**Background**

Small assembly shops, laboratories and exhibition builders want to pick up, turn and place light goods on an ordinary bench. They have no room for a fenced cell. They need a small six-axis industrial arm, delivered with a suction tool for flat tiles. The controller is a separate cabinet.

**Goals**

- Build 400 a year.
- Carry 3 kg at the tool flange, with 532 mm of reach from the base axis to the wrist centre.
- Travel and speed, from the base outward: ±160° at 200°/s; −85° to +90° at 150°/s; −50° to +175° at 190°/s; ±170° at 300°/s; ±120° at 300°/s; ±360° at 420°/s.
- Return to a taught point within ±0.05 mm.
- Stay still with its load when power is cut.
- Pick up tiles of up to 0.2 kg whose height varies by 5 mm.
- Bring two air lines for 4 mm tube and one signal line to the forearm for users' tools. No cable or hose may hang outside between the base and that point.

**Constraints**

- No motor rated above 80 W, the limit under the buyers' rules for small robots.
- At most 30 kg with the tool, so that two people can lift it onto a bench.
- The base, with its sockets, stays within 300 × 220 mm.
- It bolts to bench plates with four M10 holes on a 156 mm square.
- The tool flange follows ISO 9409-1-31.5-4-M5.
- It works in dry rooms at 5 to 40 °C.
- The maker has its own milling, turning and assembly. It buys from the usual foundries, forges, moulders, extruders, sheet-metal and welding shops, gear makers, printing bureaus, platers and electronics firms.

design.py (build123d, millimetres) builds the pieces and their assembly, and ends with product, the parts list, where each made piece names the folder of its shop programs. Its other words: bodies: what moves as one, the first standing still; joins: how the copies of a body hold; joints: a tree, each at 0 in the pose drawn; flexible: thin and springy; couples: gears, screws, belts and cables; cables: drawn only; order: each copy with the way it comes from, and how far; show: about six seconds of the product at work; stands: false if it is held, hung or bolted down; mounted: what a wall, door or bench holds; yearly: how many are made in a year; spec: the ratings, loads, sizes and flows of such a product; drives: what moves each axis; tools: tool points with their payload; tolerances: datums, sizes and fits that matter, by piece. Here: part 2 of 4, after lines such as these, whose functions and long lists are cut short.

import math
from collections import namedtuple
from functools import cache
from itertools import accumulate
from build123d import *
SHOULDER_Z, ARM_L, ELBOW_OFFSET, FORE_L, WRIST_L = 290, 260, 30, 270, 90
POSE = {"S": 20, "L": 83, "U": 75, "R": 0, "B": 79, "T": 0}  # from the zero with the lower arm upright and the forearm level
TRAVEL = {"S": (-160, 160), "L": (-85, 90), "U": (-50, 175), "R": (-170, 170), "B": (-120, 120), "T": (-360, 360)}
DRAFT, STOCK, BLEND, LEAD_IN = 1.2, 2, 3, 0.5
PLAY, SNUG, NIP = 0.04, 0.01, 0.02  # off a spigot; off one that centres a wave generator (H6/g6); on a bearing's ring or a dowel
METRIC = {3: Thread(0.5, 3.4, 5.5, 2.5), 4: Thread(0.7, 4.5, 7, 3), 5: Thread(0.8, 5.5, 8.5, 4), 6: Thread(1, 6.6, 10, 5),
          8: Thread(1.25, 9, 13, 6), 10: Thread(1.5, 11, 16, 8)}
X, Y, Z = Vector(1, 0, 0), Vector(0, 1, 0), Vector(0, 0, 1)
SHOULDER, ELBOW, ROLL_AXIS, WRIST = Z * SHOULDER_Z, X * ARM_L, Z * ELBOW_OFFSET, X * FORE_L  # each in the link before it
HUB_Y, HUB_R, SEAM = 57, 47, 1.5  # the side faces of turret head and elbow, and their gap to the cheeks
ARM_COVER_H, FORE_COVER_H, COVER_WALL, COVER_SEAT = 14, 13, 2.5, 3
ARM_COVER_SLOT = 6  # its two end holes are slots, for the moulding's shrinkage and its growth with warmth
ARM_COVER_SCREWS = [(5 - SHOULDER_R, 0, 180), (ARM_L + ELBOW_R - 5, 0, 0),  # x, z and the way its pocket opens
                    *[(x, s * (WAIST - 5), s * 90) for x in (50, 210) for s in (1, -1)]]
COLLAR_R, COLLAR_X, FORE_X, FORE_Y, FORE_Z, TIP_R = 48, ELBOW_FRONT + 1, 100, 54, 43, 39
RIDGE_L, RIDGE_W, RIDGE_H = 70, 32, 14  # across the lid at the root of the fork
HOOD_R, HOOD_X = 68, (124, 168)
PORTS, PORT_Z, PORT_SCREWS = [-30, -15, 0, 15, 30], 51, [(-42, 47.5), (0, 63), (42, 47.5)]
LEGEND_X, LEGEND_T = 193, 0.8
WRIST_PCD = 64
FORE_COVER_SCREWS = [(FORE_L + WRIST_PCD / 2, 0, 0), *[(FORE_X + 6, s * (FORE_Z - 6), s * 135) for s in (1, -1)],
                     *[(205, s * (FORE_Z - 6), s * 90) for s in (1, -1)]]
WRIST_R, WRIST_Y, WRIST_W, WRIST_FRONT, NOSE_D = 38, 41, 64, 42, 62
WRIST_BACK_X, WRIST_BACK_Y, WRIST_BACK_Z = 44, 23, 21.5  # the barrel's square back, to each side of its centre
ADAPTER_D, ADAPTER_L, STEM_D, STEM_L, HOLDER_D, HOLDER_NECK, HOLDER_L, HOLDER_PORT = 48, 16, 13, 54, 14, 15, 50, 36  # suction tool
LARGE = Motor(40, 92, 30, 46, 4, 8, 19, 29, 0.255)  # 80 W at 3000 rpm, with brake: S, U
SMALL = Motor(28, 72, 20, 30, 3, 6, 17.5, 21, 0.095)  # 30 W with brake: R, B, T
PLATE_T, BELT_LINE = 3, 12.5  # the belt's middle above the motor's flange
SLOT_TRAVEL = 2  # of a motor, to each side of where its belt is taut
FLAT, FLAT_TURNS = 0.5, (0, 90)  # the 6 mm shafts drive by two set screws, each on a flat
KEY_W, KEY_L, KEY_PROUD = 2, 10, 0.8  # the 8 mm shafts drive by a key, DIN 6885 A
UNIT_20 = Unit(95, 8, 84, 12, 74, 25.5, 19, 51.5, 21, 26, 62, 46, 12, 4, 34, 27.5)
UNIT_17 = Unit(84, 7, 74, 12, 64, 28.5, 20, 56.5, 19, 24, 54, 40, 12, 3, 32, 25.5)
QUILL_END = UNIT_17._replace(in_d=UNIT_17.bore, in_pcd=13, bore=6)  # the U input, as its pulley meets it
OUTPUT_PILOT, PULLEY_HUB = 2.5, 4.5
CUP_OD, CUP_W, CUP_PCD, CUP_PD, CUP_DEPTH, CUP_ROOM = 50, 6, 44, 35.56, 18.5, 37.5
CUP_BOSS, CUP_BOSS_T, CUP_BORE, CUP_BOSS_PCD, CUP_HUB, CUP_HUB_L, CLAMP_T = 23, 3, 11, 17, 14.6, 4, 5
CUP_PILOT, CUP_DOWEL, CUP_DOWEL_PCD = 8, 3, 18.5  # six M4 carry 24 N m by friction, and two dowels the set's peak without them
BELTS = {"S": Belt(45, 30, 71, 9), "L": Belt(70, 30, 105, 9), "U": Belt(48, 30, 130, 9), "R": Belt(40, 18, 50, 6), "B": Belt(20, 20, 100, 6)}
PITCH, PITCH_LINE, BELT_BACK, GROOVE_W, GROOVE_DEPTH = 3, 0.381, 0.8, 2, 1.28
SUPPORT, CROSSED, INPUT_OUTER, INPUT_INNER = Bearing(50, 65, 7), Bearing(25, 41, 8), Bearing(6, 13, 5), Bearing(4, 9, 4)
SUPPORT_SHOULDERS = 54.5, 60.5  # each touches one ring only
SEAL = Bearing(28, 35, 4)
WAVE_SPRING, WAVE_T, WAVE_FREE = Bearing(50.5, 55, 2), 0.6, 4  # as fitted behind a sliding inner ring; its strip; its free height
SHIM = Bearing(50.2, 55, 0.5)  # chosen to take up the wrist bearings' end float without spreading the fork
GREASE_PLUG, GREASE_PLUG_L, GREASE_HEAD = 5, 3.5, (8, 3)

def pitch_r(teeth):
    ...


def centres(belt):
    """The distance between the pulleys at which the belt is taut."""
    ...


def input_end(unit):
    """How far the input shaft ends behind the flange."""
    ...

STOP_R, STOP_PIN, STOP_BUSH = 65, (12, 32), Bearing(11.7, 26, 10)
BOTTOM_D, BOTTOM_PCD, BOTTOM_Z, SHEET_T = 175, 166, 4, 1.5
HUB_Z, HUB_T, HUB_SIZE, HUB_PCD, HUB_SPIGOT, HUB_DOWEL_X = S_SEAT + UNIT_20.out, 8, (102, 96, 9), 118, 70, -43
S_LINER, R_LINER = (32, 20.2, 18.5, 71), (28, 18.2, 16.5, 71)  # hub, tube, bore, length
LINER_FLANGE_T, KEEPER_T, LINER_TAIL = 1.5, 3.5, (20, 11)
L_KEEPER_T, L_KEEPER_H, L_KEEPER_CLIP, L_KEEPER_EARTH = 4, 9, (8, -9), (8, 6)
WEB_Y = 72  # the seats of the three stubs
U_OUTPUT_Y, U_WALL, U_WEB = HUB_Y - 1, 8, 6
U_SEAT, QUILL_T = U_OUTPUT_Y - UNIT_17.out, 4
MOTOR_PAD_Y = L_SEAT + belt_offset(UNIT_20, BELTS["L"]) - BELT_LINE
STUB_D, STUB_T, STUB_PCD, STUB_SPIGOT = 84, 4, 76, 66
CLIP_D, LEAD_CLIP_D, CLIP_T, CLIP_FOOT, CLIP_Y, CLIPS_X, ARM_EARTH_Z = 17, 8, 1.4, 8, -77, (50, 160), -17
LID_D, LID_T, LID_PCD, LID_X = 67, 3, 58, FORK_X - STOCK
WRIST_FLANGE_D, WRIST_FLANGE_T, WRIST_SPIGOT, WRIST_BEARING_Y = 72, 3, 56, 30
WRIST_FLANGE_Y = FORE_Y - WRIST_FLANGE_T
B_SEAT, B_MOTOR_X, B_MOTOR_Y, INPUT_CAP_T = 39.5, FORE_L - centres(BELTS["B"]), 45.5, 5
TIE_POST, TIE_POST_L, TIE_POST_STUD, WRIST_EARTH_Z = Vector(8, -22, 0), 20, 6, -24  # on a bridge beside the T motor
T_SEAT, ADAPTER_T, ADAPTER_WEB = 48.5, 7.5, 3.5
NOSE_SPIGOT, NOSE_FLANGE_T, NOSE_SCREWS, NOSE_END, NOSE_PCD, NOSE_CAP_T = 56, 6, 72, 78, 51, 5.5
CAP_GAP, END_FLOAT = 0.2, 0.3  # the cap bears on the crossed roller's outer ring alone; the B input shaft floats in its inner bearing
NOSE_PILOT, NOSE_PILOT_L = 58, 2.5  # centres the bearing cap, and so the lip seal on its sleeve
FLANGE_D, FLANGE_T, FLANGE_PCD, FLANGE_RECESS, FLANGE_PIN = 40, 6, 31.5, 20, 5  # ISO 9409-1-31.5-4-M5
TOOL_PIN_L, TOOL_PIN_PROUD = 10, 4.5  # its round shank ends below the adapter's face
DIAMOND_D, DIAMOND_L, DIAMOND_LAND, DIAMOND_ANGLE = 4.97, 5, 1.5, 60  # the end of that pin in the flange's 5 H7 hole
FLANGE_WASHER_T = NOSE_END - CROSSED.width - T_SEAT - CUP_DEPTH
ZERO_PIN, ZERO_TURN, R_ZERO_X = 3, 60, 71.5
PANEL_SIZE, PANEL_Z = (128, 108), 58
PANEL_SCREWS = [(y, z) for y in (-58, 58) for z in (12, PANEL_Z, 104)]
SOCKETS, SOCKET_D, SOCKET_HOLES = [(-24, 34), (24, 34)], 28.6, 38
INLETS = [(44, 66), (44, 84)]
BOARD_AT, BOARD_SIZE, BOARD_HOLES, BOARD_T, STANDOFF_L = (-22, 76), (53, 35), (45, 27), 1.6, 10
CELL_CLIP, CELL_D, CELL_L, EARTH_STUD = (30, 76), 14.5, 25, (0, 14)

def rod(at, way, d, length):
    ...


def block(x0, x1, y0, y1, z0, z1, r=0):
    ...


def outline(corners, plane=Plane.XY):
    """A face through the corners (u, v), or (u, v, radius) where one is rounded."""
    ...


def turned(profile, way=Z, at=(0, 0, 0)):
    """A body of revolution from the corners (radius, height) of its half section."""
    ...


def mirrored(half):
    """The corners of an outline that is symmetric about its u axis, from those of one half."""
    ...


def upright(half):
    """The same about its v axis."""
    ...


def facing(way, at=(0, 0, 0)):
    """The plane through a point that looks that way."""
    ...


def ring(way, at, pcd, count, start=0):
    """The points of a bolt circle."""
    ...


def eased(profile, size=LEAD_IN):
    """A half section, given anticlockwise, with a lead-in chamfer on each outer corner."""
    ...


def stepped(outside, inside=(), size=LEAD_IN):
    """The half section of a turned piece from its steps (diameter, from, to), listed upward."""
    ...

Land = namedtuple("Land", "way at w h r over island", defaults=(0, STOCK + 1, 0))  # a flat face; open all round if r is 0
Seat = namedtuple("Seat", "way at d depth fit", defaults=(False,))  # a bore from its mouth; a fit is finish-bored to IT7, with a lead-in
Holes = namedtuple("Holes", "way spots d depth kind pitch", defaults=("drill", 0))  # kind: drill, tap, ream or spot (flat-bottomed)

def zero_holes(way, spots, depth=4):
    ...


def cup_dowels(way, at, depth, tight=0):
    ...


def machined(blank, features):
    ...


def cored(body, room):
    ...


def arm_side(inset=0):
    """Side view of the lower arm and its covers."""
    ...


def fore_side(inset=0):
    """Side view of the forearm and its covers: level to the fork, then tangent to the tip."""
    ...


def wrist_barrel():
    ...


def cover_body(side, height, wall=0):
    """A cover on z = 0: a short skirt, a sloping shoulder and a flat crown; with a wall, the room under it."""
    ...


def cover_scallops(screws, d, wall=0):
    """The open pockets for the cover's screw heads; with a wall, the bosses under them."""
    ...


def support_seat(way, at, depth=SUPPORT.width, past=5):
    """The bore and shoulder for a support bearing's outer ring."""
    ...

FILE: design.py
@cache
def wrist_room():
    side = SMALL.side / 2 + 1.5
    with BuildPart() as room:
        add(turned([(0, -WRIST_Y - 5), (28.5, -WRIST_Y - 5), (28.5, -26), (31, -22), (31, side, 3), (0, side)], Y))
        add(block(5.5 - WRIST_BACK_X, WRIST_FRONT + 5, -18, side, -17, 17))
        add(block(TIE_POST.X - 6, TIE_POST.X + 6, TIE_POST.Y - STOCK, -side, -WRIST_R, WRIST_R), mode=Mode.SUBTRACT)
        add(rod(X * (WRIST_FRONT - 7), X, CUP_OD - 1, 12))
        add(turned([(0, B_SEAT - CUP_DEPTH + STOCK), (17, B_SEAT - CUP_DEPTH + STOCK), (17, WRIST_BEARING_Y + 1), (30.5, WRIST_BEARING_Y + 1.5),
                    (30.5, WRIST_Y + 5), (0, WRIST_Y + 5)], Y))
    return room.part


WRIST_BODY_CUTS = [
    *[Land(way, way * WRIST_Y, 2 * WRIST_R + 6, 2 * WRIST_R + 6) for way in (Y, -Y)],
    *support_seat(Y, Y * WRIST_Y, WRIST_Y - WRIST_BEARING_Y, 1),
    Seat(Y, Y * (WRIST_BEARING_Y - 1), CUP_ROOM, WRIST_BEARING_Y - 1 - B_SEAT + CUP_DEPTH),
    Holes(Y, [Y * (B_SEAT - CUP_DEPTH)], CUP_PILOT, 7, "ream"),
    Holes(Y, ring(Y, Y * (B_SEAT - CUP_DEPTH), CUP_BOSS_PCD, 6), 4, 7.2, "tap"),
    cup_dowels(Y, Y * (B_SEAT - CUP_DEPTH), 7, NIP),
    *support_seat(-Y, -Y * WRIST_Y, WRIST_Y - WRIST_BEARING_Y, WRIST_BEARING_Y + TIE_POST.Y),
    Holes(-Y, [TIE_POST, TIE_POST + Z * WRIST_EARTH_Z], 4, 8, "tap"),
    Land(X, X * WRIST_FRONT, WRIST_W + 6, WRIST_W + 6),
    Seat(X, X * WRIST_FRONT, NOSE_SPIGOT, 4.5, True),
    Seat(X, X * (WRIST_FRONT - 4.5), CUP_OD + 2, 8.5),
    Holes(X, ring(X, X * WRIST_FRONT, NOSE_SCREWS, 4, 45), 4, 7.5, "tap"),
    zero_holes(-X, [(-WRIST_BACK_X, -12, 0)], 2.5),
]


def make_wrist_body():
    return machined(cored(wrist_barrel(), wrist_room()), WRIST_BODY_CUTS)


# ================================================================ moulded covers
def cover_outside(side, height, screws, d):
    with BuildPart() as cover:
        add(cover_body(side, height))
        add(cover_scallops(screws, d), mode=Mode.SUBTRACT)
        add([rod((x, y, -1), Z, METRIC[d].clear, COVER_SEAT + 2) for x, y, _ in screws], mode=Mode.SUBTRACT)
    return cover.part


def cover_room(side, height, screws, d):
    with BuildPart() as room:
        add(cover_body(side, height, COVER_WALL))
        add(cover_scallops(screws, d, COVER_WALL - 0.8), mode=Mode.SUBTRACT)
    return room.part


ARM_COVER = arm_side, ARM_COVER_H, ARM_COVER_SCREWS, 4
FOREARM_COVER = fore_side, FORE_COVER_H, FORE_COVER_SCREWS, 3


def arm_cover_outside():
    with BuildPart() as cover:
        add(cover_outside(*ARM_COVER))
        with BuildSketch(Plane.XY.offset(-1)):
            with Locations(*[(x, y) for x, y, _ in ARM_COVER_SCREWS[:2]]):
                SlotOverall(ARM_COVER_SLOT, METRIC[4].clear)
        extrude(amount=COVER_SEAT + 2, mode=Mode.SUBTRACT)
    return cover.part


def make_arm_cover():
    return cored(arm_cover_outside(), cover_room(*ARM_COVER))


def make_forearm_cover():
    return cored(cover_outside(*FOREARM_COVER), cover_room(*FOREARM_COVER))


# ================================================================ turned and milled pieces of the joints
def clearance_ring(z, pcd, count, screw, depth, start=0, way=Z):
    return Holes(way, ring(Z, Z * z, pcd, count, start), METRIC[screw].clear, depth + 0.5)


HUB_SPIGOT_H = 5
TURRET_HUB_CUTS = [
    Land(Z, Z * HUB_T, 170, 170, 85, HUB_SPIGOT_H, HUB_SPIGOT - PLAY),
    Seat(Z, Z * (HUB_T + HUB_SPIGOT_H), UNIT_20.out_pcd + 12, HUB_SPIGOT_H + 1),
    Seat(Z, Z * (HUB_T - 1), S_LINER[0], HUB_T, True),
    clearance_ring(HUB_T - 1, UNIT_20.out_pcd, UNIT_20.out_count, 4, HUB_T),
    clearance_ring(HUB_T, HUB_PCD, 4, 6, HUB_T + OUTPUT_PILOT, 45),
    Holes(Z, [(HUB_DOWEL_X, 0, HUB_T)], 6 - NIP, HUB_T + OUTPUT_PILOT + 0.5, "ream"),
    Seat(-Z, -Z * OUTPUT_PILOT, UNIT_20.out_d, OUTPUT_PILOT, True),
]


def make_turret_hub():
    """Lies on the S output at z = 0 and carries the turret."""
    with BuildPart() as blank:
        with BuildSketch(Plane.XY.offset(-OUTPUT_PILOT)):
            RectangleRounded(*HUB_SIZE)
        extrude(amount=OUTPUT_PILOT + HUB_T + HUB_SPIGOT_H)
    with BuildPart() as hub:
        add(machined(blank.part, TURRET_HUB_CUTS))
        chamfer(hub.faces().sort_by(Axis.Z)[-1].outer_wire().edges(), LEAD_IN)
    return hub.part


def liner_section(hub, tube, bore, length, tail=None):
    """Keeps the harness off the spinning input shaft."""
    outside = [(tube, -length, -4.5), (hub + 2 * NIP, -4.5, 0), (hub + 3, 0, LINER_FLANGE_T), *([(tail[0], LINER_FLANGE_T, tail[1])] if tail else [])]
    return stepped(outside, [(bore, -length, outside[-1][2])], 0.3)


TURRET_LINER, FOREARM_LINER = liner_section(*S_LINER), liner_section(*R_LINER, LINER_TAIL)
FOREARM_LINER_CUTS = [Land(Z, (0, 7, KEEPER_T), 30, 14, 4, LINER_TAIL[1] - KEEPER_T)]  # half the tail is left, as a saddle to tie the harness to


def make_turret_liner():
    return machined(turned(TURRET_LINER), [])


def make_forearm_liner():
    return machined(turned(FOREARM_LINER), FOREARM_LINER_CUTS)


def keeper(unit, hub):
    """The section and holes of the ring under an output's screws. It spreads their load and traps the liner's flange."""
    return (stepped([(unit.out_pcd + 3 * unit.out_screw - 3, 0, KEEPER_T)], [(hub + 3.3, 0, LINER_FLANGE_T), (hub - 6, LINER_FLANGE_T, KEEPER_T)], 0.2),
            [clearance_ring(KEEPER_T, unit.out_pcd, unit.out_count, unit.out_screw, KEEPER_T)])


TURRET_KEEPER, TURRET_KEEPER_CUTS = keeper(UNIT_20, S_LINER[0])
FOREARM_KEEPER, FOREARM_KEEPER_CUTS = keeper(UNIT_17, R_LINER[0])


def make_turret_keeper():
    return machined(turned(TURRET_KEEPER), TURRET_KEEPER_CUTS)


def make_forearm_keeper():
    return machined(turned(FOREARM_KEEPER), FOREARM_KEEPER_CUTS)


SHOULDER_KEEPER = stepped([(UNIT_20.shaft + 3.7, -2, 0), (UNIT_20.out_pcd + 9, 0, L_KEEPER_T), (UNIT_20.out_pcd - 9, L_KEEPER_T, L_KEEPER_H)])
SHOULDER_KEEPER_CUTS = [clearance_ring(L_KEEPER_T, UNIT_20.out_pcd, UNIT_20.out_count, UNIT_20.out_screw, L_KEEPER_T),
                        Holes(Z, [(*at, L_KEEPER_H) for at in (L_KEEPER_CLIP, L_KEEPER_EARTH)], 4, L_KEEPER_H + 3.5, "tap")]


def make_shoulder_keeper():
    """Spreads the load of the L output's screws over the turret's wall. Its boss carries the turret's clip and earth lugs."""
    return machined(turned(SHOULDER_KEEPER), SHOULDER_KEEPER_CUTS)


def grooves(teeth, z0, z1):
    """The round-bottomed grooves of an HTD 3M pulley, the first on +x."""
    with BuildPart() as cutters:
        with BuildSketch(Plane.XY.offset(z0)):
            with PolarLocations(pitch_r(teeth) - PITCH_LINE - GROOVE_DEPTH + 1.5, teeth):
                SlotOverall(3, GROOVE_W)
        extrude(amount=z1 - z0)
    return cutters.part


DRIVEN = {"S": UNIT_20, "L": UNIT_20, "U": QUILL_END, "R": UNIT_17}


def pulley_web(axis):
    return 6 if BELTS[axis].width > 6 else 4


def pulley_section(axis):
    """A driven pulley lies on the unit's input end at z = 0, and its hub centres it. The belt slides on from the open end; on R the hub is its flange."""
    unit, belt, web = DRIVEN[axis], BELTS[axis], pulley_web(axis)
    face, tips = belt.width + 0.7, round(2 * (pitch_r(belt.driven) - PITCH_LINE), 2)
    return stepped([(round(tips + 3) if axis == "R" else unit.in_d + 4.5, -PULLEY_HUB, 0), (tips, 0, face)],
                   [(unit.in_d, -PULLEY_HUB, 0), (unit.bore + 1, 0, web), (unit.in_pcd + 7, web, face)], 0.3)


def pulley_cuts(axis):
    return [clearance_ring(pulley_web(axis), DRIVEN[axis].in_pcd, 6, 3, pulley_web(axis))]


def driven_pulley(axis):
    return cored(machined(turned(pulley_section(axis)), pulley_cuts(axis)), grooves(BELTS[axis].driven, 0, BELTS[axis].width + 1))


def make_s_pulley():
    return driven_pulley("S")


def make_l_pulley():
    return driven_pulley("L")


def make_u_pulley():
    return driven_pulley("U")


def make_r_pulley():
    return driven_pulley("R")


def stub_steps(flange, thickness, spigot, reach, spring=WAVE_SPRING.width):
    """The outside of a stub whose flange bears on z = 0. A support bearing slides on its nose from reach on, with room for a spring or shim behind it."""
    shoulder = reach - spring
    return [(flange, -thickness, 0), (spigot - PLAY, 0, shoulder - 1), (SUPPORT_SHOULDERS[0], shoulder - 1, shoulder),
            (SUPPORT.bore - PLAY / 2, shoulder, reach + SUPPORT.width)]


STUB_REACH, WRIST_REACH = WEB_Y - HUB_Y, WRIST_FLANGE_Y - WRIST_BEARING_Y - SUPPORT.width
ARM_STUB = stepped(stub_steps(STUB_D, STUB_T, STUB_SPIGOT, STUB_REACH), [(56, -STUB_T, 9), (43, 9, STUB_REACH + SUPPORT.width)])
STUB_SCREWS = clearance_ring(-STUB_T, STUB_PCD, 6, 4, STUB_T, 30, -Z)
ARM_STUB_CUTS = [STUB_SCREWS, clearance_ring(-STUB_T, STUB_PCD, 1, 4, STUB_T, -ZERO_TURN, -Z)]  # the zero pin passes the seventh hole


def make_arm_stub():
    return machined(turned(ARM_STUB), ARM_STUB_CUTS)


OUTPUT_REACH = WEB_Y - U_OUTPUT_Y
OUTPUT_STUB = stepped([(STUB_D, -STUB_T, 0), (STUB_SPIGOT - PLAY, 0, OUTPUT_REACH + OUTPUT_PILOT)],
                      [(56, -STUB_T, OUTPUT_REACH - U_WEB), (UNIT_17.shaft + 4, OUTPUT_REACH - U_WEB, OUTPUT_REACH), (UNIT_17.out_d, OUTPUT_REACH, OUTPUT_REACH + OUTPUT_PILOT)])
OUTPUT_STUB_CUTS = [STUB_SCREWS, clearance_ring(OUTPUT_REACH - U_WEB, UNIT_17.out_pcd, UNIT_17.out_count, UNIT_17.out_screw, U_WEB, way=-Z)]


def make_output_stub():
    """Ties the U unit's output to the left cheek."""
    return machined(turned(OUTPUT_STUB), OUTPUT_STUB_CUTS)


QUILL_L = MOTOR_PAD_Y + BELT_LINE - (BELTS["U"].width + 1) / 2 - U_SEAT + input_end(UNIT_17)
QUILL = stepped([(UNIT_17.in_d, -QUILL_T, 0), (UNIT_17.bore - PLAY, 0, QUILL_L)])
QUILL_CUTS = [clearance_ring(-QUILL_T, UNIT_17.in_pcd, 6, 3, QUILL_T, way=-Z), Holes(Z, ring(Z, Z * QUILL_L, QUILL_END.in_pcd, 6), 3, 9, "tap")]


def make_quill():
    """Bolts to the U unit's input end at z = 0, and brings it out to the belt through the unit's own bore."""
    return machined(turned(QUILL), QUILL_CUTS)


WRIST_STEPS = WRIST_FLANGE_D, WRIST_FLANGE_T, WRIST_SPIGOT, WRIST_REACH
WRIST_STUB = stepped(stub_steps(*WRIST_STEPS, spring=SHIM.width), [(43, -WRIST_FLANGE_T, WRIST_REACH + SUPPORT.width)])
WRIST_STUB_CUTS = [clearance_ring(-WRIST_FLANGE_T, WRIST_PCD, count, 3, WRIST_FLANGE_T, start, -Z) for count, start in ((6, 30), (1, 0))]


def make_wrist_stub():
    return machined(turned(WRIST_STUB), WRIST_STUB_CUTS)


SPLINE_FLOOR = WRIST_FLANGE_Y - B_SEAT
GEAR_HOUSING = stepped(stub_steps(*WRIST_STEPS, spring=0), [(CUP_OD, -WRIST_FLANGE_T, SPLINE_FLOOR), (CUP_ROOM, SPLINE_FLOOR, WRIST_REACH + SUPPORT.width)])
GEAR_HOUSING_CUTS = [*WRIST_STUB_CUTS, Holes(-Z, ring(Z, Z * SPLINE_FLOOR, CUP_PCD, 6), 3, 6.2, "tap")]


def make_gear_housing():
    return machined(turned(GEAR_HOUSING), GEAR_HOUSING_CUTS)


INPUT_CAP = stepped([(CUP_OD - SNUG, 0, INPUT_CAP_T), (20, INPUT_CAP_T, INPUT_OUTER.width + 2)],
                    [(CUP_ROOM, 0, 1), (INPUT_OUTER.od - NIP / 2, 1, INPUT_OUTER.width + 1), (11, INPUT_OUTER.width + 1, INPUT_OUTER.width + 2)], 0.3)
INPUT_CAP_PLUGS = 29.5  # grease inlet and vent of B, under the left cover
INPUT_CAP_CUTS = [clearance_ring(0, CUP_PCD, 6, 3, INPUT_CAP_T, way=-Z), Holes(-Z, ring(Z, Z, INPUT_CAP_PLUGS, 2, 90), GREASE_PLUG, INPUT_CAP_T + 0.7, "tap")]


def make_input_cap():
    return machined(turned(INPUT_CAP), INPUT_CAP_CUTS)


CUP_CLAMP = stepped([(CUP_PILOT - SNUG, -8, 0.3 - CUP_BOSS_T), (CUP_BORE - SNUG, 0.3 - CUP_BOSS_T, 0), (CUP_BOSS + 2, 0, CLAMP_T)],
                    [(0, -8, 0), (7.5, 0, CLAMP_T - INPUT_INNER.width), (INPUT_INNER.od - NIP / 2, CLAMP_T - INPUT_INNER.width, CLAMP_T)], 0.3)
CUP_CLAMP_CUTS = [clearance_ring(CLAMP_T, CUP_BOSS_PCD, 6, 4, CLAMP_T)]


def make_cup_clamp():
    """Centres and clamps a flexspline's boss; on B it also holds the inner input bearing."""
    return machined(turned(CUP_CLAMP), CUP_CLAMP_CUTS)


CLAMP_TOP = CUP_BOSS_T + CLAMP_T - CUP_DEPTH  # along the cup set's axis, like the shaft below
B_BELT_Z = B_MOTOR_Y + BELT_LINE - B_SEAT
INPUT_SEAT_END = CUP_W + 1 + INPUT_OUTER.width
INPUT_SHAFT = stepped([(INPUT_INNER.bore - SNUG, CLAMP_TOP - INPUT_INNER.width, CLAMP_TOP + END_FLOAT), (5.2, CLAMP_TOP + END_FLOAT, CLAMP_TOP + 2),
                       (SMALL.shaft - SNUG, CLAMP_TOP + 2, CUP_W), (8, CUP_W, CUP_W + 1), (INPUT_OUTER.bore + NIP / 4, CUP_W + 1, INPUT_SEAT_END),
                       (SMALL.shaft - PLAY / 2, INPUT_SEAT_END + 1, B_BELT_Z + 5)], size=0.3)
INPUT_FLATS = [(-CUP_HUB_L / 2, 0), *[(B_BELT_Z, turn) for turn in FLAT_TURNS]]  # for the set screws of wave generator and pulley
INPUT_SHAFT_CUTS = [Land(X.rotate(Axis.Z, turn), Vector(SMALL.shaft / 2 - FLAT, 0, z).rotate(Axis.Z, turn), 14, 5, 2.2, 1) for z, turn in INPUT_FLATS]


def make_input_shaft():
    return machined(turned(INPUT_SHAFT), INPUT_SHAFT_CUTS)


# The T cartridge is drawn along z, measured from the wrist centre.
NOSE_CORNER, NOSE_BLANK, NOSE_FACE = 7, 86, NOSE_END - CAP_GAP
WRIST_NOSE = stepped([(NOSE_SPIGOT - PLAY, WRIST_FRONT - 4, WRIST_FRONT), (NOSE_BLANK, WRIST_FRONT, WRIST_FRONT + NOSE_FLANGE_T),
                      (NOSE_D, WRIST_FRONT + NOSE_FLANGE_T, NOSE_FACE - NOSE_PILOT_L), (NOSE_PILOT - PLAY, NOSE_FACE - NOSE_PILOT_L, NOSE_FACE)],
                     [(CUP_OD, WRIST_FRONT - 4, T_SEAT), (CUP_ROOM, T_SEAT, NOSE_END - CROSSED.width), (CROSSED.od - NIP / 2, NOSE_END - CROSSED.width, NOSE_FACE)])
NOSE_PLUGS = [(way, way * (NOSE_D / 2 - 3.5) + Z * (T_SEAT + 15)) for way in (X, -Y)]  # grease inlet and vent of T, sunk flush
WRIST_NOSE_CUTS = [Holes(-Z, ring(Z, Z * T_SEAT, CUP_PCD, 6), 3, 7.5, "tap"), clearance_ring(WRIST_FRONT, NOSE_SCREWS, 4, 4, NOSE_FLANGE_T, 45, -Z),
                   Holes(Z, ring(Z, Z * NOSE_FACE, NOSE_PCD, 6), 3, 7, "tap"),
                   *[cut for way, at in NOSE_PLUGS for cut in (Holes(way, [at + way * 4], GREASE_HEAD[0] + 1, 4, "spot"), Holes(way, [at], GREASE_PLUG, 10.6, "tap"))]]


def make_wrist_nose():
    with BuildPart() as nose:
        add(machined(turned(WRIST_NOSE), WRIST_NOSE_CUTS))
        with BuildSketch():
            RectangleRounded(WRIST_W, WRIST_W, NOSE_CORNER)
        extrude(amount=WRIST_L, mode=Mode.INTERSECT)
    return nose.part


BEARING_CAP = stepped([(NOSE_D, -NOSE_PILOT_L, NOSE_CAP_T)],
                      [(NOSE_PILOT, -NOSE_PILOT_L, 0), (SEAL.od, 0, SEAL.width + 0.5), (SEAL.bore + 3, SEAL.width + 0.5, NOSE_CAP_T)], 0.3)
BEARING_CAP_CUTS = [clearance_ring(NOSE_CAP_T, NOSE_PCD, 6, 3, NOSE_CAP_T), Holes(Z, ring(Z, Z * NOSE_CAP_T, NOSE_PCD, 6), 6.5, 3, "spot"),
                    zero_holes(Z, ring(Z, Z * NOSE_CAP_T, NOSE_PCD + 3, 1, 90), 3)]


def make_bearing_cap():
    return machined(turned(BEARING_CAP), BEARING_CAP_CUTS)


MOTOR_ADAPTER = stepped([(CUP_OD - SNUG, 0, ADAPTER_T)], [(SMALL.pilot, 0, ADAPTER_WEB), (CUP_ROOM, ADAPTER_WEB, ADAPTER_T)], 0.3)
MOTOR_ADAPTER_CUTS = [clearance_ring(ADAPTER_T, CUP_PCD, 6, 3, ADAPTER_T), clearance_ring(ADAPTER_WEB, SMALL.pcd, 4, 3, ADAPTER_WEB, 45),
                      Land(Z, (0, CUP_PCD / 2, ADAPTER_WEB + 0.3), 5, 14, 2.2, 4)]  # the key reaches the wave generator's set screw here


def make_motor_adapter():
    return machined(turned(MOTOR_ADAPTER), MOTOR_ADAPTER_CUTS)


SLEEVE_L = WRIST_L - FLANGE_T - NOSE_END


def sleeve_section(stock=0):
    ends = -stock, SLEEVE_L + stock
    return stepped([(SEAL.bore + 2 * stock, *ends)], [(CROSSED.bore + PLAY - 2 * stock, *ends)], 0.3 + 2 * stock)


def make_seal_sleeve():
    """Hard under the seal's lip. Its length is ground to suit the bearing, so that the inner ring stands NIP proud of the journal."""
    return machined(turned(sleeve_section()), [])


FLANGE_WASHER = stepped([(29, 0, FLANGE_WASHER_T)], [(CUP_PILOT + PLAY, 0, FLANGE_WASHER_T)], 0.3)
FLANGE_WASHER_CUTS = [clearance_ring(FLANGE_WASHER_T, CUP_BOSS_PCD, 6, 4, FLANGE_WASHER_T), cup_dowels(Z, Z * FLANGE_WASHER_T, FLANGE_WASHER_T + 0.5, -NIP)]


def make_flange_washer():
    """Clamps the crossed roller bearing's inner ring on the tool flange."""
    return machined(turned(FLANGE_WASHER), FLANGE_WASHER_CUTS)


JOURNAL_END, JOURNAL_R = NOSE_END - CROSSED.width, (CROSSED.bore + NIP / 2) / 2
TOOL_FLANGE = eased([(0, JOURNAL_END + 3), (CUP_PILOT / 2, JOURNAL_END + 3), (CUP_PILOT / 2, JOURNAL_END + NIP), (JOURNAL_R, JOURNAL_END + NIP),
                     (JOURNAL_R, WRIST_L - FLANGE_T), ((FLANGE_D - PLAY / 2) / 2, WRIST_L - FLANGE_T), ((FLANGE_D - PLAY / 2) / 2, WRIST_L),
                     (FLANGE_RECESS / 2, WRIST_L), (FLANGE_RECESS / 2, WRIST_L - 5), (0, WRIST_L - 5)])
TOOL_FLANGE_CUTS = [Holes(Z, ring(Z, Z * WRIST_L, FLANGE_PCD, 4, 45), 5, FLANGE_T + 1.8, "tap"),
                    Holes(Z, ring(Z, Z * WRIST_L, FLANGE_PCD, 1), FLANGE_PIN, FLANGE_T + 0.5, "ream"),
                    Holes(-Z, ring(Z, Z * JOURNAL_END, CUP_BOSS_PCD, 6), 4, 6.5, "tap"), cup_dowels(-Z, Z * JOURNAL_END, 4.5, NIP)]


def make_tool_flange():
    """A tool's M5 screws go in 5 to 6 mm, and no deeper: the bearing cap lies behind."""
    return machined(turned(TOOL_FLANGE), TOOL_FLANGE_CUTS)


# ================================================================ suction tool
ADAPTER_GRIP = 10.5
TOOL_ADAPTER = eased([(0, 0), (FLANGE_D / 2, 0), (FLANGE_D / 2, -4), (ADAPTER_D / 2, -4), (ADAPTER_D / 2, ADAPTER_L), (0, ADAPTER_L)])

TOOL_ADAPTER_CUTS = [clearance_ring(ADAPTER_L, FLANGE_PCD, 4, 5, ADAPTER_L, 45),
                     Holes(Z, ring(Z, Z * ADAPTER_L, FLANGE_PCD, 4, 45), 10, ADAPTER_L - ADAPTER_GRIP, "spot"),
                     Holes(Z, [Z * ADAPTER_L], 8, ADAPTER_L + 2.5, "tap"), Holes(-Z, ring(Z, Vector(), FLANGE_PCD, 1), FLANGE_PIN - NIP, 5.5, "ream")]


def make_tool_adapter():
    return machined(turned(TOOL_ADAPTER), TOOL_ADAPTER_CUTS)


STEM_THREAD, HOLDER_THREAD = (8, -14, -3), (6, -10, -2.5)  # diameter, tip, relief
TOOL_STEM = stepped([STEM_THREAD, (6.2, STEM_THREAD[2], 0), (STEM_D, 0, STEM_L)])
TOOL_STEM_CUTS = [Holes(Z, [Z * STEM_L], HOLDER_THREAD[0], 12, "tap")]


def make_tool_stem():
    return machined(turned(TOOL_STEM), TOOL_STEM_CUTS)


HOLDER_FLAT = HOLDER_D / 2 - 1.3  # wide enough for the elbow's gasket
CUP_HOLDER = stepped([HOLDER_THREAD, (4.6, HOLDER_THREAD[2], 0), (8, 0, HOLDER_NECK), (HOLDER_D, HOLDER_NECK, HOLDER_PORT + 8), (11, HOLDER_PORT + 8, HOLDER_L)])
CUP_HOLDER_CUTS = [Holes(Z, [Z * HOLDER_L], 3.4, HOLDER_L - HOLDER_PORT + 3), Holes(Z, [Z * HOLDER_L], 5, 6.5, "tap"),
                   Land(-X, (-HOLDER_FLAT, 0, HOLDER_PORT), 20, 11, 3.5, 1.5), Holes(-X, [(-HOLDER_FLAT, 0, HOLDER_PORT)], 5, 5.5, "tap")]


def make_cup_holder():
    return machined(turned(CUP_HOLDER), CUP_HOLDER_CUTS)


# ================================================================ sheet pieces
def motor_plate(motor, corners):
    """Carries a motor; its slots tension the belt. corners gives a quarter of its outline."""
    hole = METRIC[motor.screw].clear
    with BuildPart() as plate:
        with BuildSketch():
            add(outline(mirrored(upright(corners))))
            Circle(motor.pilot / 2 + 0.15, mode=Mode.SUBTRACT)
            with PolarLocations(motor.pcd / 2, 2, 45):
                Circle(hole / 2, mode=Mode.SUBTRACT)
            with Locations((0, motor.ear), (0, -motor.ear)):
                SlotCenterToCenter(2 * SLOT_TRAVEL, hole, mode=Mode.SUBTRACT)
        extrude(amount=PLATE_T, dir=Z)
    return plate.part


def make_large_motor_plate():
    """As wide as the motor at both ends, to lead its heat into the casting."""
    return motor_plate(LARGE, [(LARGE.side / 2, LARGE.ear + 6.5, 9)])


def make_small_motor_plate():
    return motor_plate(SMALL, [(SMALL.side / 2, SMALL.side / 2 - 1, 4), (5.5, SMALL.ear + 5.5, 3)])


def round_lid(d, pcd, thickness):
    with BuildPart() as lid:
        with BuildSketch():
            Circle(d / 2)
            with PolarLocations(pcd / 2, 4, 45):
                Circle(METRIC[3].clear / 2, mode=Mode.SUBTRACT)
        extrude(amount=thickness)
    return lid.part


def make_bottom_plate():
    return round_lid(BOTTOM_D, BOTTOM_PCD, SHEET_T)


def make_forearm_lid():
    """A printed lid with a hollow ridge across the fork."""
    with BuildPart() as lid:
        with BuildSketch(Plane.XY.offset(LID_T - 0.5)):
            RectangleRounded(RIDGE_L, RIDGE_W, 8)
        extrude(amount=RIDGE_H, taper=12)
        fillet(lid.edges().group_by(Axis.Z)[-1], 4)
        add(round_lid(LID_D, LID_PCD, LID_T))
        with BuildSketch():
            RectangleRounded(RIDGE_L - 10, RIDGE_W - 4, 8)
        extrude(amount=RIDGE_H, taper=12, mode=Mode.SUBTRACT)
    return lid.part


BOARD_POSTS = [(BOARD_AT[0] + u * BOARD_HOLES[0] / 2, BOARD_AT[1] + v * BOARD_HOLES[1] / 2) for u in (1, -1) for v in (1, -1)]
CONNECTOR_PLATE_CUTS = [Holes(Z, [p for at in SOCKETS for p in ring(Z, (*at, PLATE_T), SOCKET_HOLES, 4, 45)], 3, PLATE_T + 1.5, "tap")]


def connector_plate_blank():
    """Its inner face is z = PLATE_T."""
    with BuildPart() as plate:
        with BuildSketch():
            with Locations((0, PANEL_Z)):
                RectangleRounded(*PANEL_SIZE, 6)
            for spots, d in (([*PANEL_SCREWS, CELL_CLIP, EARTH_STUD], METRIC[4].clear), (SOCKETS, SOCKET_D + 0.6), (INLETS, 8.5), (BOARD_POSTS, METRIC[3].clear)):
                with Locations(*spots):
                    Circle(d / 2, mode=Mode.SUBTRACT)
        extrude(amount=PLATE_T)
    return plate.part


def make_connector_plate():
    return machined(connector_plate_blank(), CONNECTOR_PLATE_CUTS)


def make_port_plate():
    with BuildPart() as plate:
        with BuildSketch() as arch:
            Circle(HOOD_R)
            with Locations((0, FORE_Z + 0.3)):
                Rectangle(2 * HOOD_R, HOOD_R, align=(Align.CENTER, Align.MIN), mode=Mode.INTERSECT)
            fillet(arch.vertices(), 1)
            with Locations(*[(y, PORT_Z) for y in PORTS]):
                Circle(4.25, mode=Mode.SUBTRACT)
            with Locations(*PORT_SCREWS):
                Circle(METRIC[3].clear / 2, mode=Mode.SUBTRACT)
        extrude(amount=PLATE_T)
    return plate.part


def make_legend_plate():
    """The crescent under the ports, on which the user marks them."""
    back, half = HOOD_X[1] + PLATE_T + 0.5, FORE_Y - 3
    with BuildPart() as plate:
        with BuildSketch():
            with BuildLine():
                Polyline((back + 2, half), (back, half), (back, -half), (back + 2, -half))
                ThreePointArc((back + 2, -half), (LEGEND_X, 0), (back + 2, half))
            make_face()
        extrude(amount=LEGEND_T)
    return plate.part


def make_battery_board():
    """Feeds the six encoders from the backup cell."""
    with BuildPart() as board:
        with BuildSketch():
            Rectangle(*BOARD_SIZE)
            with GridLocations(*BOARD_HOLES, 2, 2):
                Circle(1.6, mode=Mode.SUBTRACT)
        extrude(amount=BOARD_T)
    return board.part


# ================================================================ bought units
def unit_housing(unit):
    top, bore = unit.out - OUTPUT_PILOT - 0.5, unit.shaft + 0.9
    steps = [(unit.body, -unit.depth, 0), (unit.od, 0, unit.flange), (unit.body, unit.flange, top)]
    return machined(turned(stepped(steps, [(bore, -unit.depth, unit.out - 17), (unit.out_d + 0.9, unit.out - 17, top)])),
                    [clearance_ring(unit.flange, unit.pcd, unit.count, 3, unit.flange)])


def output_threads(unit):
    return Holes(Z, ring(Z, Z * unit.out, unit.out_pcd, unit.out_count), unit.out_screw, 1.75 * unit.out_screw, "spot")


def unit_output(unit):
    return machined(turned(stepped([(unit.out_d, unit.out - 16.7, unit.out)], [(unit.shaft + 0.9, unit.out - 16.7, unit.out)])), [output_threads(unit)])


def input_threads(unit):
    return Holes(-Z, ring(Z, -Z * input_end(unit), unit.in_pcd, 6), 3, 4.8, "spot")


def unit_input(unit):
    low, neck, top = -input_end(unit), -unit.depth - 0.3, unit.out + 1
    return machined(turned(stepped([(unit.in_d, low, neck), (unit.shaft, neck, top)], [(unit.bore, low, top)], 0.4)), [input_threads(unit)])


def make_circular_spline():
    """The fine teeth of the cup set are drawn smooth."""
    return machined(turned(stepped([(CUP_OD, 0, CUP_W)], [(CUP_PD + 0.08, 0, CUP_W)])), [clearance_ring(CUP_W, CUP_PCD, 6, 3, CUP_W)])


def make_flexspline():
    r, boss, low = CUP_PD / 2 - 0.12, CUP_BOSS / 2, -CUP_DEPTH
    cup = turned([(CUP_BORE / 2, low), (boss, low), (boss, low + 1), (r, low + 1, 1.6), (r, CUP_W), (r - 0.6, CUP_W), (r - 0.6, low + 1.5, 1),
                  (boss, low + 1.5), (boss, low + CUP_BOSS_T), (CUP_BORE / 2, low + CUP_BOSS_T)])
    return machined(cup, [clearance_ring(low + CUP_BOSS_T, CUP_BOSS_PCD, 6, 4, CUP_BOSS_T), cup_dowels(Z, Z * (low + CUP_BOSS_T), CUP_BOSS_T + 0.5)])


GENERATOR_THREAD = Holes(X, [(CUP_HUB / 2, 0, CUP_W + CUP_HUB_L / 2)], 3, (CUP_HUB - SMALL.shaft) / 2 + FLAT, "spot")


def make_wave_generator():
    """Its Oldham hub is drawn solid, and of its two set screws only the one on the flat is drawn."""
    r, hub, bore = 0.475 * CUP_PD, CUP_HUB / 2, SMALL.shaft / 2
    return machined(turned([(bore, 0), (r, 0), (r, CUP_W - 0.3), (r - 1.3, CUP_W - 0.3), (r - 1.3, CUP_W - 1.5), (r - 3.3, CUP_W - 1.5), (r - 3.3, CUP_W - 0.3),
                            (hub, CUP_W - 0.3), (hub, CUP_W + CUP_HUB_L), (bore, CUP_W + CUP_HUB_L)]), [GENERATOR_THREAD])


def motor_threads(motor):
    return Holes(Z, ring(Z, Vector(), motor.pcd, 4, 45), motor.screw, 2.2 * motor.screw, "spot")


def motor_plugs(motor):
    """The mouths of the power and the encoder socket; they face +y."""
    return [Vector(s * motor.side / 6, motor.side / 2 - 3, 7 - motor.length) for s in (1, -1)]


def motor_case(motor):
    """Flange, stator, brake and encoder cap, with two keyed sockets sunk into the cap."""
    half, corner = motor.side / 2, 0.09 * motor.side
    with BuildPart() as case:
        with BuildSketch() as frame:
            Rectangle(motor.side, motor.side)
            chamfer(frame.vertices(), corner)
        extrude(amount=-motor.length)
        for z in (-9, -1.1 * motor.side, 16 - motor.length):  # the joints between its sections
            add(block(-half, half, -half, half, z, z - 0.8) - block(0.5 - half, half - 0.5, 0.5 - half, half - 0.5, z, z - 0.8), mode=Mode.SUBTRACT)
        add(block(-half, half, half - 7, half, -motor.length, 14 - motor.length), mode=Mode.SUBTRACT)
        add([block(p.X - 3.5, p.X + 3.5, 0, p.Y, p.Z - 4, p.Z + 4) for p in motor_plugs(motor)])
        add(turned(stepped([(motor.pilot, -1, 2.5)], size=0.3)))
        add(turned([(0, 17 - motor.length), (motor.shaft / 2 + 0.05, 17 - motor.length), (motor.shaft / 2 + 0.05, 3), (0, 3)]), mode=Mode.SUBTRACT)
        add(rod(-Z * 9.5, -Z, 0.45 * motor.side + 1, motor.side - 9), mode=Mode.SUBTRACT)
    return machined(case.part, [motor_threads(motor)])


def make_key():
    """Lies on the floor of its keyway at z = 0."""
    with BuildPart() as key:
        with BuildSketch():
            SlotOverall(KEY_L, KEY_W)
        extrude(amount=KEY_W)
    return key.part


KEY_PLACE = Pos(LARGE.shaft / 2 + KEY_PROUD - KEY_W, 0, BELT_LINE) * Rot(0, 90, 0)


def screw_seats(shaft):
    """Radius and angle of what a pulley's set screws bear on: the key, or the two flats."""
    return [(shaft / 2 + KEY_PROUD, 0)] if shaft == LARGE.shaft else [(shaft / 2 - FLAT, turn) for turn in FLAT_TURNS]


def motor_rotor(motor):
    keyway = KEY_PLACE * make_key()
    with BuildPart() as rotor:
        add(turned(stepped([(motor.shaft, 17.5 - motor.length, -motor.side), (0.45 * motor.side, -motor.side, -10), (motor.shaft, -10, motor.reach)])))
        if motor.shaft == LARGE.shaft:
            add(keyway, mode=Mode.SUBTRACT)
        else:
            add([block(r, motor.shaft, -5, 5, 3.2, motor.reach).rotate(Axis.Z, turn) for r, turn in screw_seats(motor.shaft)], mode=Mode.SUBTRACT)
    return rotor.part


# Only one pulley of a drive has a flange on the side from which the belt comes, so no belt is lifted over a flange under tension.
Pulley = namedtuple("Pulley", "teeth width bore flanges grams")
PULLEYS = {"Pulley 30": Pulley(BELTS["U"].driver, BELTS["U"].width, LARGE.shaft, 2, 19), "Pulley 20": Pulley(BELTS["B"].driver, BELTS["B"].width, SMALL.shaft, 2, 6),
           "Plain pulley 20": Pulley(BELTS["B"].driven, BELTS["B"].width, SMALL.shaft, 0, 4), "Pulley 18": Pulley(BELTS["R"].driver, BELTS["R"].width, SMALL.shaft, 1, 4)}


def pulley_threads(pulley):
    tips = pitch_r(pulley.teeth) - PITCH_LINE
    return [Holes(X.rotate(Axis.Z, turn), [X.rotate(Axis.Z, turn) * tips], 3, tips - r, "spot") for r, turn in screw_seats(pulley.bore)]


def bought_pulley(name):
    """Without a hub; its set screws lie under the teeth. A single flange is on the motor's side."""
    pulley = PULLEYS[name]
    d, half = 2 * (pitch_r(pulley.teeth) - PITCH_LINE), pulley.width / 2 + 0.65
    steps = sorted([(d, -half, half), (d + 4, -half - 1.2, -half), (d + 4, half, half + 1.2)][:pulley.flanges + 1], key=lambda step: step[1])
    blank = cored(turned(stepped(steps, [(pulley.bore, steps[0][1], steps[-1][2])], 0.3)), grooves(pulley.teeth, -half, half))
    if pulley.bore == LARGE.shaft:
        blank = cored(blank, block(0, pulley.bore / 2 + KEY_PROUD + 0.2, -KEY_W / 2, KEY_W / 2, -2 * half, 2 * half))
    return machined(blank, pulley_threads(pulley))


def belt_lean(belt):
    return math.asin((pitch_r(belt.driven) - pitch_r(belt.driver)) / centres(belt))


def belt_point(belt, s, h):
    """The point s along the loop, clockwise from the top of the driven pulley, and h outside the pitch line."""
    r1, r2, c, a = pitch_r(belt.driven), pitch_r(belt.driver), centres(belt), belt_lean(belt)
    run, wrap = c * math.cos(a), r2 * (math.pi - 2 * a)
    if s < run:
        return (r1 + h) * math.sin(a) + s * math.cos(a), (r1 + h) * math.cos(a) - s * math.sin(a)
    if s < run + wrap:
        t = math.pi / 2 - a - (s - run) / r2
        return c + (r2 + h) * math.cos(t), (r2 + h) * math.sin(t)
    s -= run + wrap
    if s < run:
        return c + (r2 + h) * math.sin(a) - s * math.cos(a), -(r2 + h) * math.cos(a) - s * math.sin(a)
    t = a - math.pi / 2 - (s - run) / r1
    return (r1 + h) * math.cos(t), (r1 + h) * math.sin(t)


def belt_phases(belt):
    """The angles at which a groove of the driven and of the driving pulley meets a tooth."""
    a = belt_lean(belt)
    first = (PITCH / 2 - centres(belt) * math.cos(a)) % PITCH
    return math.degrees(math.pi / 2 - a + PITCH / 2 / pitch_r(belt.driven)), math.degrees(math.pi / 2 - a - first / pitch_r(belt.driver))


def timing_belt(belt):
    """Round the driven pulley at the origin and the motor's pulley on +x."""
    tooth = [(-1, 0), (-0.8, 0.7), (-0.35, 1.15), (0.35, 1.15), (0.8, 0.7), (1, 0)]
    inside = [belt_point(belt, (k + 0.5) * PITCH + u, -PITCH_LINE - depth) for k in range(belt.teeth) for u, depth in tooth]
    a, c, r1, r2 = belt_lean(belt), centres(belt), pitch_r(belt.driven) + BELT_BACK, pitch_r(belt.driver) + BELT_BACK
    top1, top2 = (r1 * math.sin(a), r1 * math.cos(a)), (c + r2 * math.sin(a), r2 * math.cos(a))
    with BuildPart() as loop:
        with BuildLine(Plane.XY.offset(-belt.width / 2)) as back:
            Line(top1, top2)
            ThreePointArc(top2, (c + r2, 0), (top2[0], -top2[1]))
            Line((top2[0], -top2[1]), (top1[0], -top1[1]))
            ThreePointArc((top1[0], -top1[1]), (-r1, 0), top1)
        extrude(Face(back.wire(), [Wire.make_polygon([(x, y, -belt.width / 2) for x, y in inside])]), amount=belt.width, dir=Z)
    return loop.part


def bearing_track(bearing, gap):
    """The line between the rings; the row of balls or rollers is drawn as a ridge on the inner one."""
    r, mid, ball = (bearing.bore + bearing.od) / 4 - 0.4 + gap, bearing.width / 2, (bearing.od - bearing.bore) / 10
    return [(r, 0), (r, mid - ball), (r + ball, mid), (r, mid + ball), (r, bearing.width)]


def inner_ring(bearing):
    r, w = bearing.bore / 2, bearing.width
    return machined(turned([(r, 0.3), (r + 0.3, 0), *bearing_track(bearing, 0), (r + 0.3, w), (r, w - 0.3)]), [])


def outer_ring(bearing):
    r, w = bearing.od / 2, bearing.width
    return machined(turned([(r, 0.3), (r - 0.3, 0), *bearing_track(bearing, 0.1), (r - 0.3, w), (r, w - 0.3)]), [])


def make_lip_seal():
    r0, r1, w = SEAL.bore / 2, SEAL.od / 2, SEAL.width
    return machined(turned([(r1 - 1, 0), (r1, 0), (r1, w - 0.4), (r1 - 0.4, w), (r0 + 0.8, w), (r0, 1.2), (r0 + 0.5, 0.4), (r0 + 1.4, 0.4), (r0 + 1.6, w - 1), (r1 - 1, w - 1)]), [])


def hexagon(flats, z0, z1):
    with BuildPart() as prism:
        with BuildSketch(Plane.XY.offset(z0)):
            RegularPolygon(flats / 2, 6, major_radius=False)
        extrude(amount=z1 - z0)
    return prism.part


def cap_screw(d, length):
    head = METRIC[d].head / 2
    shape = turned([(0, -length), (0.38 * d, -length), (d / 2, 0.12 * d - length), (d / 2, 0), (head, 0), (head, 0.9 * d), (0.9 * head, d), (0, d)])
    return cored(shape, hexagon(METRIC[d].key, 0.45 * d, d))


def button_screw(d, length):
    shape = turned([(0, -length), (0.38 * d, -length), (d / 2, 0.12 * d - length), (d / 2, 0), (0.95 * d, 0), (0.95 * d, 0.08 * d),
                    (0.86 * d, 0.22 * d), (0.65 * d, 0.42 * d), (0.42 * d, 0.55 * d), (0, 0.55 * d)])
    return cored(shape, hexagon({3: 2, 4: 2.5}[d], 0.2 * d, d))


SET_SCREW_L, NUT_H, WASHERS = 4, 3.2, {3: (3.2, 7, 0.5), 4: (4.3, 9, 0.8)}


def make_set_screw():
    return cored(turned([(0, -SET_SCREW_L), (1.15, -SET_SCREW_L), (1.5, 0.36 - SET_SCREW_L), (1.5, 0), (0, 0)]), hexagon(1.5, -1.5, 0))


def washer(d):
    bore, od, t = WASHERS[d]
    return cored(rod((0, 0, 0), Z, od, t), rod((0, 0, 0), Z, bore, t))


def make_toothed_washer():
    """Drawn flat at its clamped height."""
    _, od, t = WASHERS[4]
    return cored(washer(4), [block(od / 2 - 1.2, od, -0.4, 0.4, 0, t).rotate(Axis.Z, turn) for turn in range(0, 360, 40)])


def make_grease_plug():
    head, high = GREASE_HEAD
    return cored(turned(stepped([(GREASE_PLUG, -GREASE_PLUG_L, 0), (head, 0, high)])), hexagon(3, 0.8, high))


def dowel(d, length):
    return machined(turned(stepped([(d, 0, length)], size=d / 10)), [])


def make_diamond_dowel():
    """Clocks the tool adapter, which the flange's spigot centres. It is pressed in with its two lands, on y, along the bolt circle."""
    r, land = DIAMOND_D / 2, DIAMOND_LAND / 2
    edge = math.sqrt(r ** 2 - land ** 2)
    waist = land + edge * math.tan(math.radians(DIAMOND_ANGLE / 2))
    with BuildPart() as pin:
        add(turned([(0, 0), (r - LEAD_IN, 0), (r, LEAD_IN), (r, DIAMOND_L), (0, DIAMOND_L)]))
        with BuildSketch():
            add(outline(upright([(land, -r), (land, -edge), (waist, 0), (land, edge), (land, r)])))
        extrude(amount=DIAMOND_L, dir=Z, mode=Mode.INTERSECT)
        add(turned([(0, DIAMOND_L), (FLANGE_PIN / 2, DIAMOND_L), (FLANGE_PIN / 2, TOOL_PIN_L - LEAD_IN), (FLANGE_PIN / 2 - LEAD_IN, TOOL_PIN_L), (0, TOOL_PIN_L)]))
    return pin.part


def nut(d, flats, height, collar=0):
    """With a collar, a nut with a nylon insert."""
    with BuildPart() as piece:
        add(hexagon(flats, 0, height))
        if collar:
            add(turned([(0, height), (0.47 * flats, height), (0.4 * flats, height + collar), (0, height + collar)]))
        add(rod((0, 0, 0), Z, d, height + collar), mode=Mode.SUBTRACT)
    return piece.part


def make_stop_bush():
    return machined(turned(stepped([(STOP_BUSH.od, 0, STOP_BUSH.width)], [(STOP_BUSH.bore, 0, STOP_BUSH.width)])), [])


def make_shim_ring():
    return cored(rod((0, 0, 0), Z, SHIM.od, SHIM.width), rod((0, 0, 0), Z, SHIM.bore, SHIM.width))


def make_wave_spring():
    """Four waves, drawn at the fitted height."""
    lift, turns = (WAVE_SPRING.width - WAVE_T) / 2, [math.radians(7.5 * k) for k in range(48)]
    rims = [Edge.make_spline([(d / 2 * math.cos(t), d / 2 * math.sin(t), lift * (1 + math.cos(4 * t))) for t in turns], periodic=True) for d in WAVE_SPRING[:2]]
    with BuildPart() as spring:
        extrude(Face.make_surface_from_curves(*rims), amount=WAVE_T, dir=Z)
    return spring.part


def p_clip(d):
    """What it holds runs along y; the screw goes through the origin."""
    r, reach = d / 2 + CLIP_T, d / 2 + CLIP_FOOT
    with BuildPart() as clip:
        add(rod((-reach, -6, r), Y, 2 * r, 12))
        add(block(-reach, 5.5, -6, 6, 0, 2 * CLIP_T))
        add(rod((-reach, -6, r), Y, d, 12), mode=Mode.SUBTRACT)
        add(rod((0, 0, 0), Z, METRIC[4].clear, 5), mode=Mode.SUBTRACT)
    return clip.part


TIE_T, TIE_W, R_BUNDLE, POST_FLATS = 1.2, 3.6, 13, 7


def make_cable_tie():
    """Drawn shut round the liner's saddle on -y and the harness on +y."""
    saddle = LINER_TAIL[0] / 2
    with BuildPart() as tie:
        add(block(-3.2, 3.2, -saddle - 4.6, -saddle - 0.1, -3.1, 3.1))
        for more, mode in ((TIE_T, Mode.ADD), (0, Mode.SUBTRACT)):
            with BuildSketch():
                Circle(saddle + more)
                split(bisect_by=Plane.XZ)
                Ellipse(saddle + more, R_BUNDLE / 2 + more)
            extrude(amount=TIE_W / 2, both=True, mode=mode)
    return tie.part


def make_tie_post():
    with BuildPart() as post:
        add(hexagon(POST_FLATS, 0, TIE_POST_L))
        add(turned(stepped([(4, -TIE_POST_STUD, 1)])))
        add(rod(Z * TIE_POST_L, -Z, 4, 8), mode=Mode.SUBTRACT)
    return post.part


def make_wrist_tie():
    """Drawn shut round the post at the origin and the T motor's leads on -x."""
    with BuildPart() as tie:
        add(block(-3.2, 3.2, POST_FLATS / 2 + 0.1, POST_FLATS / 2 + 4.6, -3.1, 3.1))
        for more, mode in ((TIE_T, Mode.ADD), (0, Mode.SUBTRACT)):
            with BuildSketch():
                RegularPolygon(POST_FLATS / 2 + more, 6, major_radius=False)
                with Locations((-TIE_POST.X, 0)):
                    Circle(LEAD_CLIP_D / 2 + more)
                    Rectangle(TIE_POST.X, POST_FLATS + 2 * more, align=(Align.MIN, Align.CENTER))
            extrude(amount=TIE_W / 2, both=True, mode=mode)
    return tie.part


LUG_T, LUG_WIRE_Z, LUG_EYE, LUG_SLEEVE = 0.75, 1.65, 8, (7, 17)


def make_earth_lug():
    start, end = LUG_SLEEVE
    with BuildPart() as lug:
        add([rod((0, 0, 0), Z, LUG_EYE, LUG_T), block(0, start + 1, -1.2, 1.2, 0, LUG_T), rod((start, 0, LUG_WIRE_Z), X, 4.3, end - start)])
        add([rod((0, 0, 0), Z, WASHERS[4][0], LUG_T), rod((start + 2, 0, LUG_WIRE_Z), X, 2.4, end)], mode=Mode.SUBTRACT)
    return lug.part


def make_backup_cell():
    return machined(turned(stepped([(CELL_D, -CELL_L / 2, CELL_L / 2)], size=1)), [])


def make_standoff():
    return cored(hexagon(5.5, 0, STANDOFF_L), rod((0, 0, 0), Z, 3, STANDOFF_L))


SOCKET_FLANGE, SOCKET_BACK = 3, 14


def base_socket(key_turn):
    """The second key differs between the two sockets, so that the power plug cannot enter the signal socket."""
    with BuildPart() as socket:
        with BuildSketch():
            RectangleRounded(35, 35, 4)
            with PolarLocations(SOCKET_HOLES / 2, 4, 45):
                Circle(METRIC[3].clear / 2, mode=Mode.SUBTRACT)
        extrude(amount=SOCKET_FLANGE)
        add(turned([(0, -SOCKET_BACK), (13, -SOCKET_BACK), (13, 0), (SOCKET_D / 2, 0), (SOCKET_D / 2, 18), (12, 18), (12, 6), (0, 6)]))
        add([block(-1, 1, 10.5, 12.5, 6, 17).rotate(Axis.Z, turn) for turn in (0, key_turn)])
        add([rod(p, Z, 1.2, 8) for pcd, count in ((6, 6), (12, 12), (18, 18)) for p in ring(Z, Z * 6, pcd, count)])
    return socket.part


UNION_OUT, UNION_IN, PLUG_IN = 15, 14, 12


def port_fitting(profile):
    with BuildPart() as fitting:
        add(turned(profile))
        add(cored(hexagon(11, 0, 3.5), rod((0, 0, 0), Z, 7, 4)))
    return fitting.part


def make_air_union():
    return port_fitting([(2.1, -UNION_IN), (3.6, -UNION_IN), (4, 0.4 - UNION_IN), (4, 0), (4.8, 0), (4.8, 12), (3, 12), (3, 13.5), (4.3, 13.5),
                         (4.3, UNION_OUT), (2.1, UNION_OUT), (2.1, 3), (1.25, 3), (1.25, -2), (2.1, -2)])


def make_user_socket():
    return port_fitting([(0, -UNION_IN), (3.6, -UNION_IN), (4, 0.4 - UNION_IN), (4, 0), (4.5, 0), (4.5, 10), (3, 10), (3, 5), (0, 5)])


def make_port_plug():
    return port_fitting([(0, -PLUG_IN), (3.6, -PLUG_IN), (4, 0.4 - PLUG_IN), (4, 0), (4.5, 0), (4.5, 8, 1), (2, 8), (2, 5), (0, 5)])


ELBOW_FITTING = 12, 18.5  # the tube's axis above the seat, and its mouth from the thread's axis


def make_air_elbow():
    high, reach = ELBOW_FITTING
    with BuildPart() as elbow:
        add(hexagon(8, 0, 4))
        add(turned([(0, -4), (2, -4), (2.5, -3.5), (2.5, 4), (5.25, 4), (5.25, high + 5.5, 3), (0, high + 5.5)]))
        add(turned([(0, 0), (4.8, 0), (4.8, reach - 2.2), (3, reach - 2.2), (3, reach - 1.1), (4, reach - 1.1), (4, reach), (0, reach)], X, Z * high))
        add(rod(-Z * 4, Z, 2.5, high + 5.5), mode=Mode.SUBTRACT)
        add(turned([(0, 0), (1.1, 0), (1.1, 3.5), (2.1, 3.5), (2.1, reach), (0, reach)], X, Z * high), mode=Mode.SUBTRACT)
    return elbow.part


def make_cup_fitting():
    with BuildPart() as fitting:
        add(hexagon(8, 0, 3))
        add(turned([(0, -4.5), (2, -4.5), (2.5, -4), (2.5, 1), (2.25, 1), (2.25, 5), (2.9, 5), (2.25, 7), (0, 7)]))
        add(rod(-Z * 5, Z, 2.2, 13), mode=Mode.SUBTRACT)
    return fitting.part


SUCTION_H = 20


def make_suction_cup():
    """Its bellows gives 7 mm when it is set down on a tile."""
    return machined(turned([(2.25, 3), (6, 3), (6, 7.5), (9.5, 11, 0.8), (6.2, 15, 0.8), (10, 19.4), (9.4, SUCTION_H), (5, 15, 0.8), (8.2, 11, 0.4), (5.4, 8.4),
                            (2.25, 8.4), (2.25, 7), (2.9, 5), (2.25, 5)]), [])


# ================================================================ where the links stand
LINK = {"base": Rot(0, 0, -90)}
LINK["turret"] = LINK["base"] * Rot(0, 0, POSE["S"])
LINK["lower arm"] = LINK["turret"] * Pos(SHOULDER) * Rot(0, POSE["L"] - 90, 0)
LINK["elbow"] = LINK["lower arm"] * Pos(ELBOW) * Rot(0, 90 - POSE["U"], 0)
LINK["forearm"] = LINK["elbow"] * Pos(ROLL_AXIS) * Rot(POSE["R"], 0, 0)
LINK["wrist"] = LINK["forearm"] * Pos(WRIST) * Rot(0, POSE["B"], 0)
LINK["flange"] = LINK["wrist"] * Rot(POSE["T"], 0, 0)
FLIP = Rot(180, 0, 0)

PLACES, BODIES, ORDER, JOINS, JOINTS, COUPLES, MOTORS, EARTH_LUGS = {}, {"base": []}, [], [], [], [], {}, {}


def on(link, way, at=(0, 0, 0), turn=0):
    """The place at a link's point, with its z that way."""
    return LINK[link] * facing(way, at).location * Rot(0, 0, turn)


def raised(place, z):
    return place * Pos(0, 0, z)


def point(place, at=(0, 0, 0)):
    return (place * Pos(at)).position


def heading(place, way=Z):
    return point(place, way) - point(place)


def circle(place, z, pcd, count, start=0):
    return [place * Pos(p) for p in ring(Z, Z * z, pcd, count, start)]


def fit(way, travel, *copies, steps=ORDER):
    """One step of assembly: the copies (piece, body, place) come in from that way. Gives their names."""
    names = []
    for piece, body, place in copies:
        PLACES.setdefault(piece, []).append(place)
        names.append(f"{piece}-{len(PLACES[piece])}")
        BODIES.setdefault(body, []).append(names[-1])
    steps.append({"put": names, **({"from": way, "travel": travel} if steps and travel else {})})
    return names


def insert(piece, body, places, travel=30, steps=ORDER):
    """Copies of one piece, each along its own z; a negative travel brings them from below."""
    return fit(heading(places[0]) * math.copysign(1, travel), abs(travel), *[(piece, body, place) for place in places], steps=steps)


def bring(name, built, steps=ORDER, **way_in):
    """A group that was built on the bench."""
    steps.extend([{"group": name, "steps": built}, {"put": ["@" + name], **{key.rstrip("_"): value for key, value in way_in.items()}}])


def hinge(name, holder, body, place):
    JOINTS.append({"name": name, "type": "hinge", "on": holder, "moves": body, "at": point(place), "axis": heading(place),
                   **({"range": [end - POSE[name] for end in TRAVEL[name]]} if name in TRAVEL else {})})


def bearing(name, outer, inner, seat, place, travel, steps=ORDER):
    """outer and inner are the bodies of its rings. The outer ring is pressed into the copy seat. Gives the inner ring's name."""
    rings = fit(heading(place) * math.copysign(1, travel), abs(travel), (name + " outer ring", outer, place), (name + " inner ring", inner, place), steps=steps)
    JOINS.append([rings[0], seat, "press"])
    return rings[1]


def set_screws(body, place, seats, steps=ORDER):
    for r, turn in seats:
        insert("Set screw", body, [place * Rot(0, 0, turn) * Pos(r + SET_SCREW_L, 0, 0) * Rot(0, 90, 0)], 16, steps)


def clip(piece, link, places, travel=30):
    insert(piece, link, places, travel)
    insert("Button screw M4x10", link, [raised(place, 2 * CLIP_T) for place in places], travel)
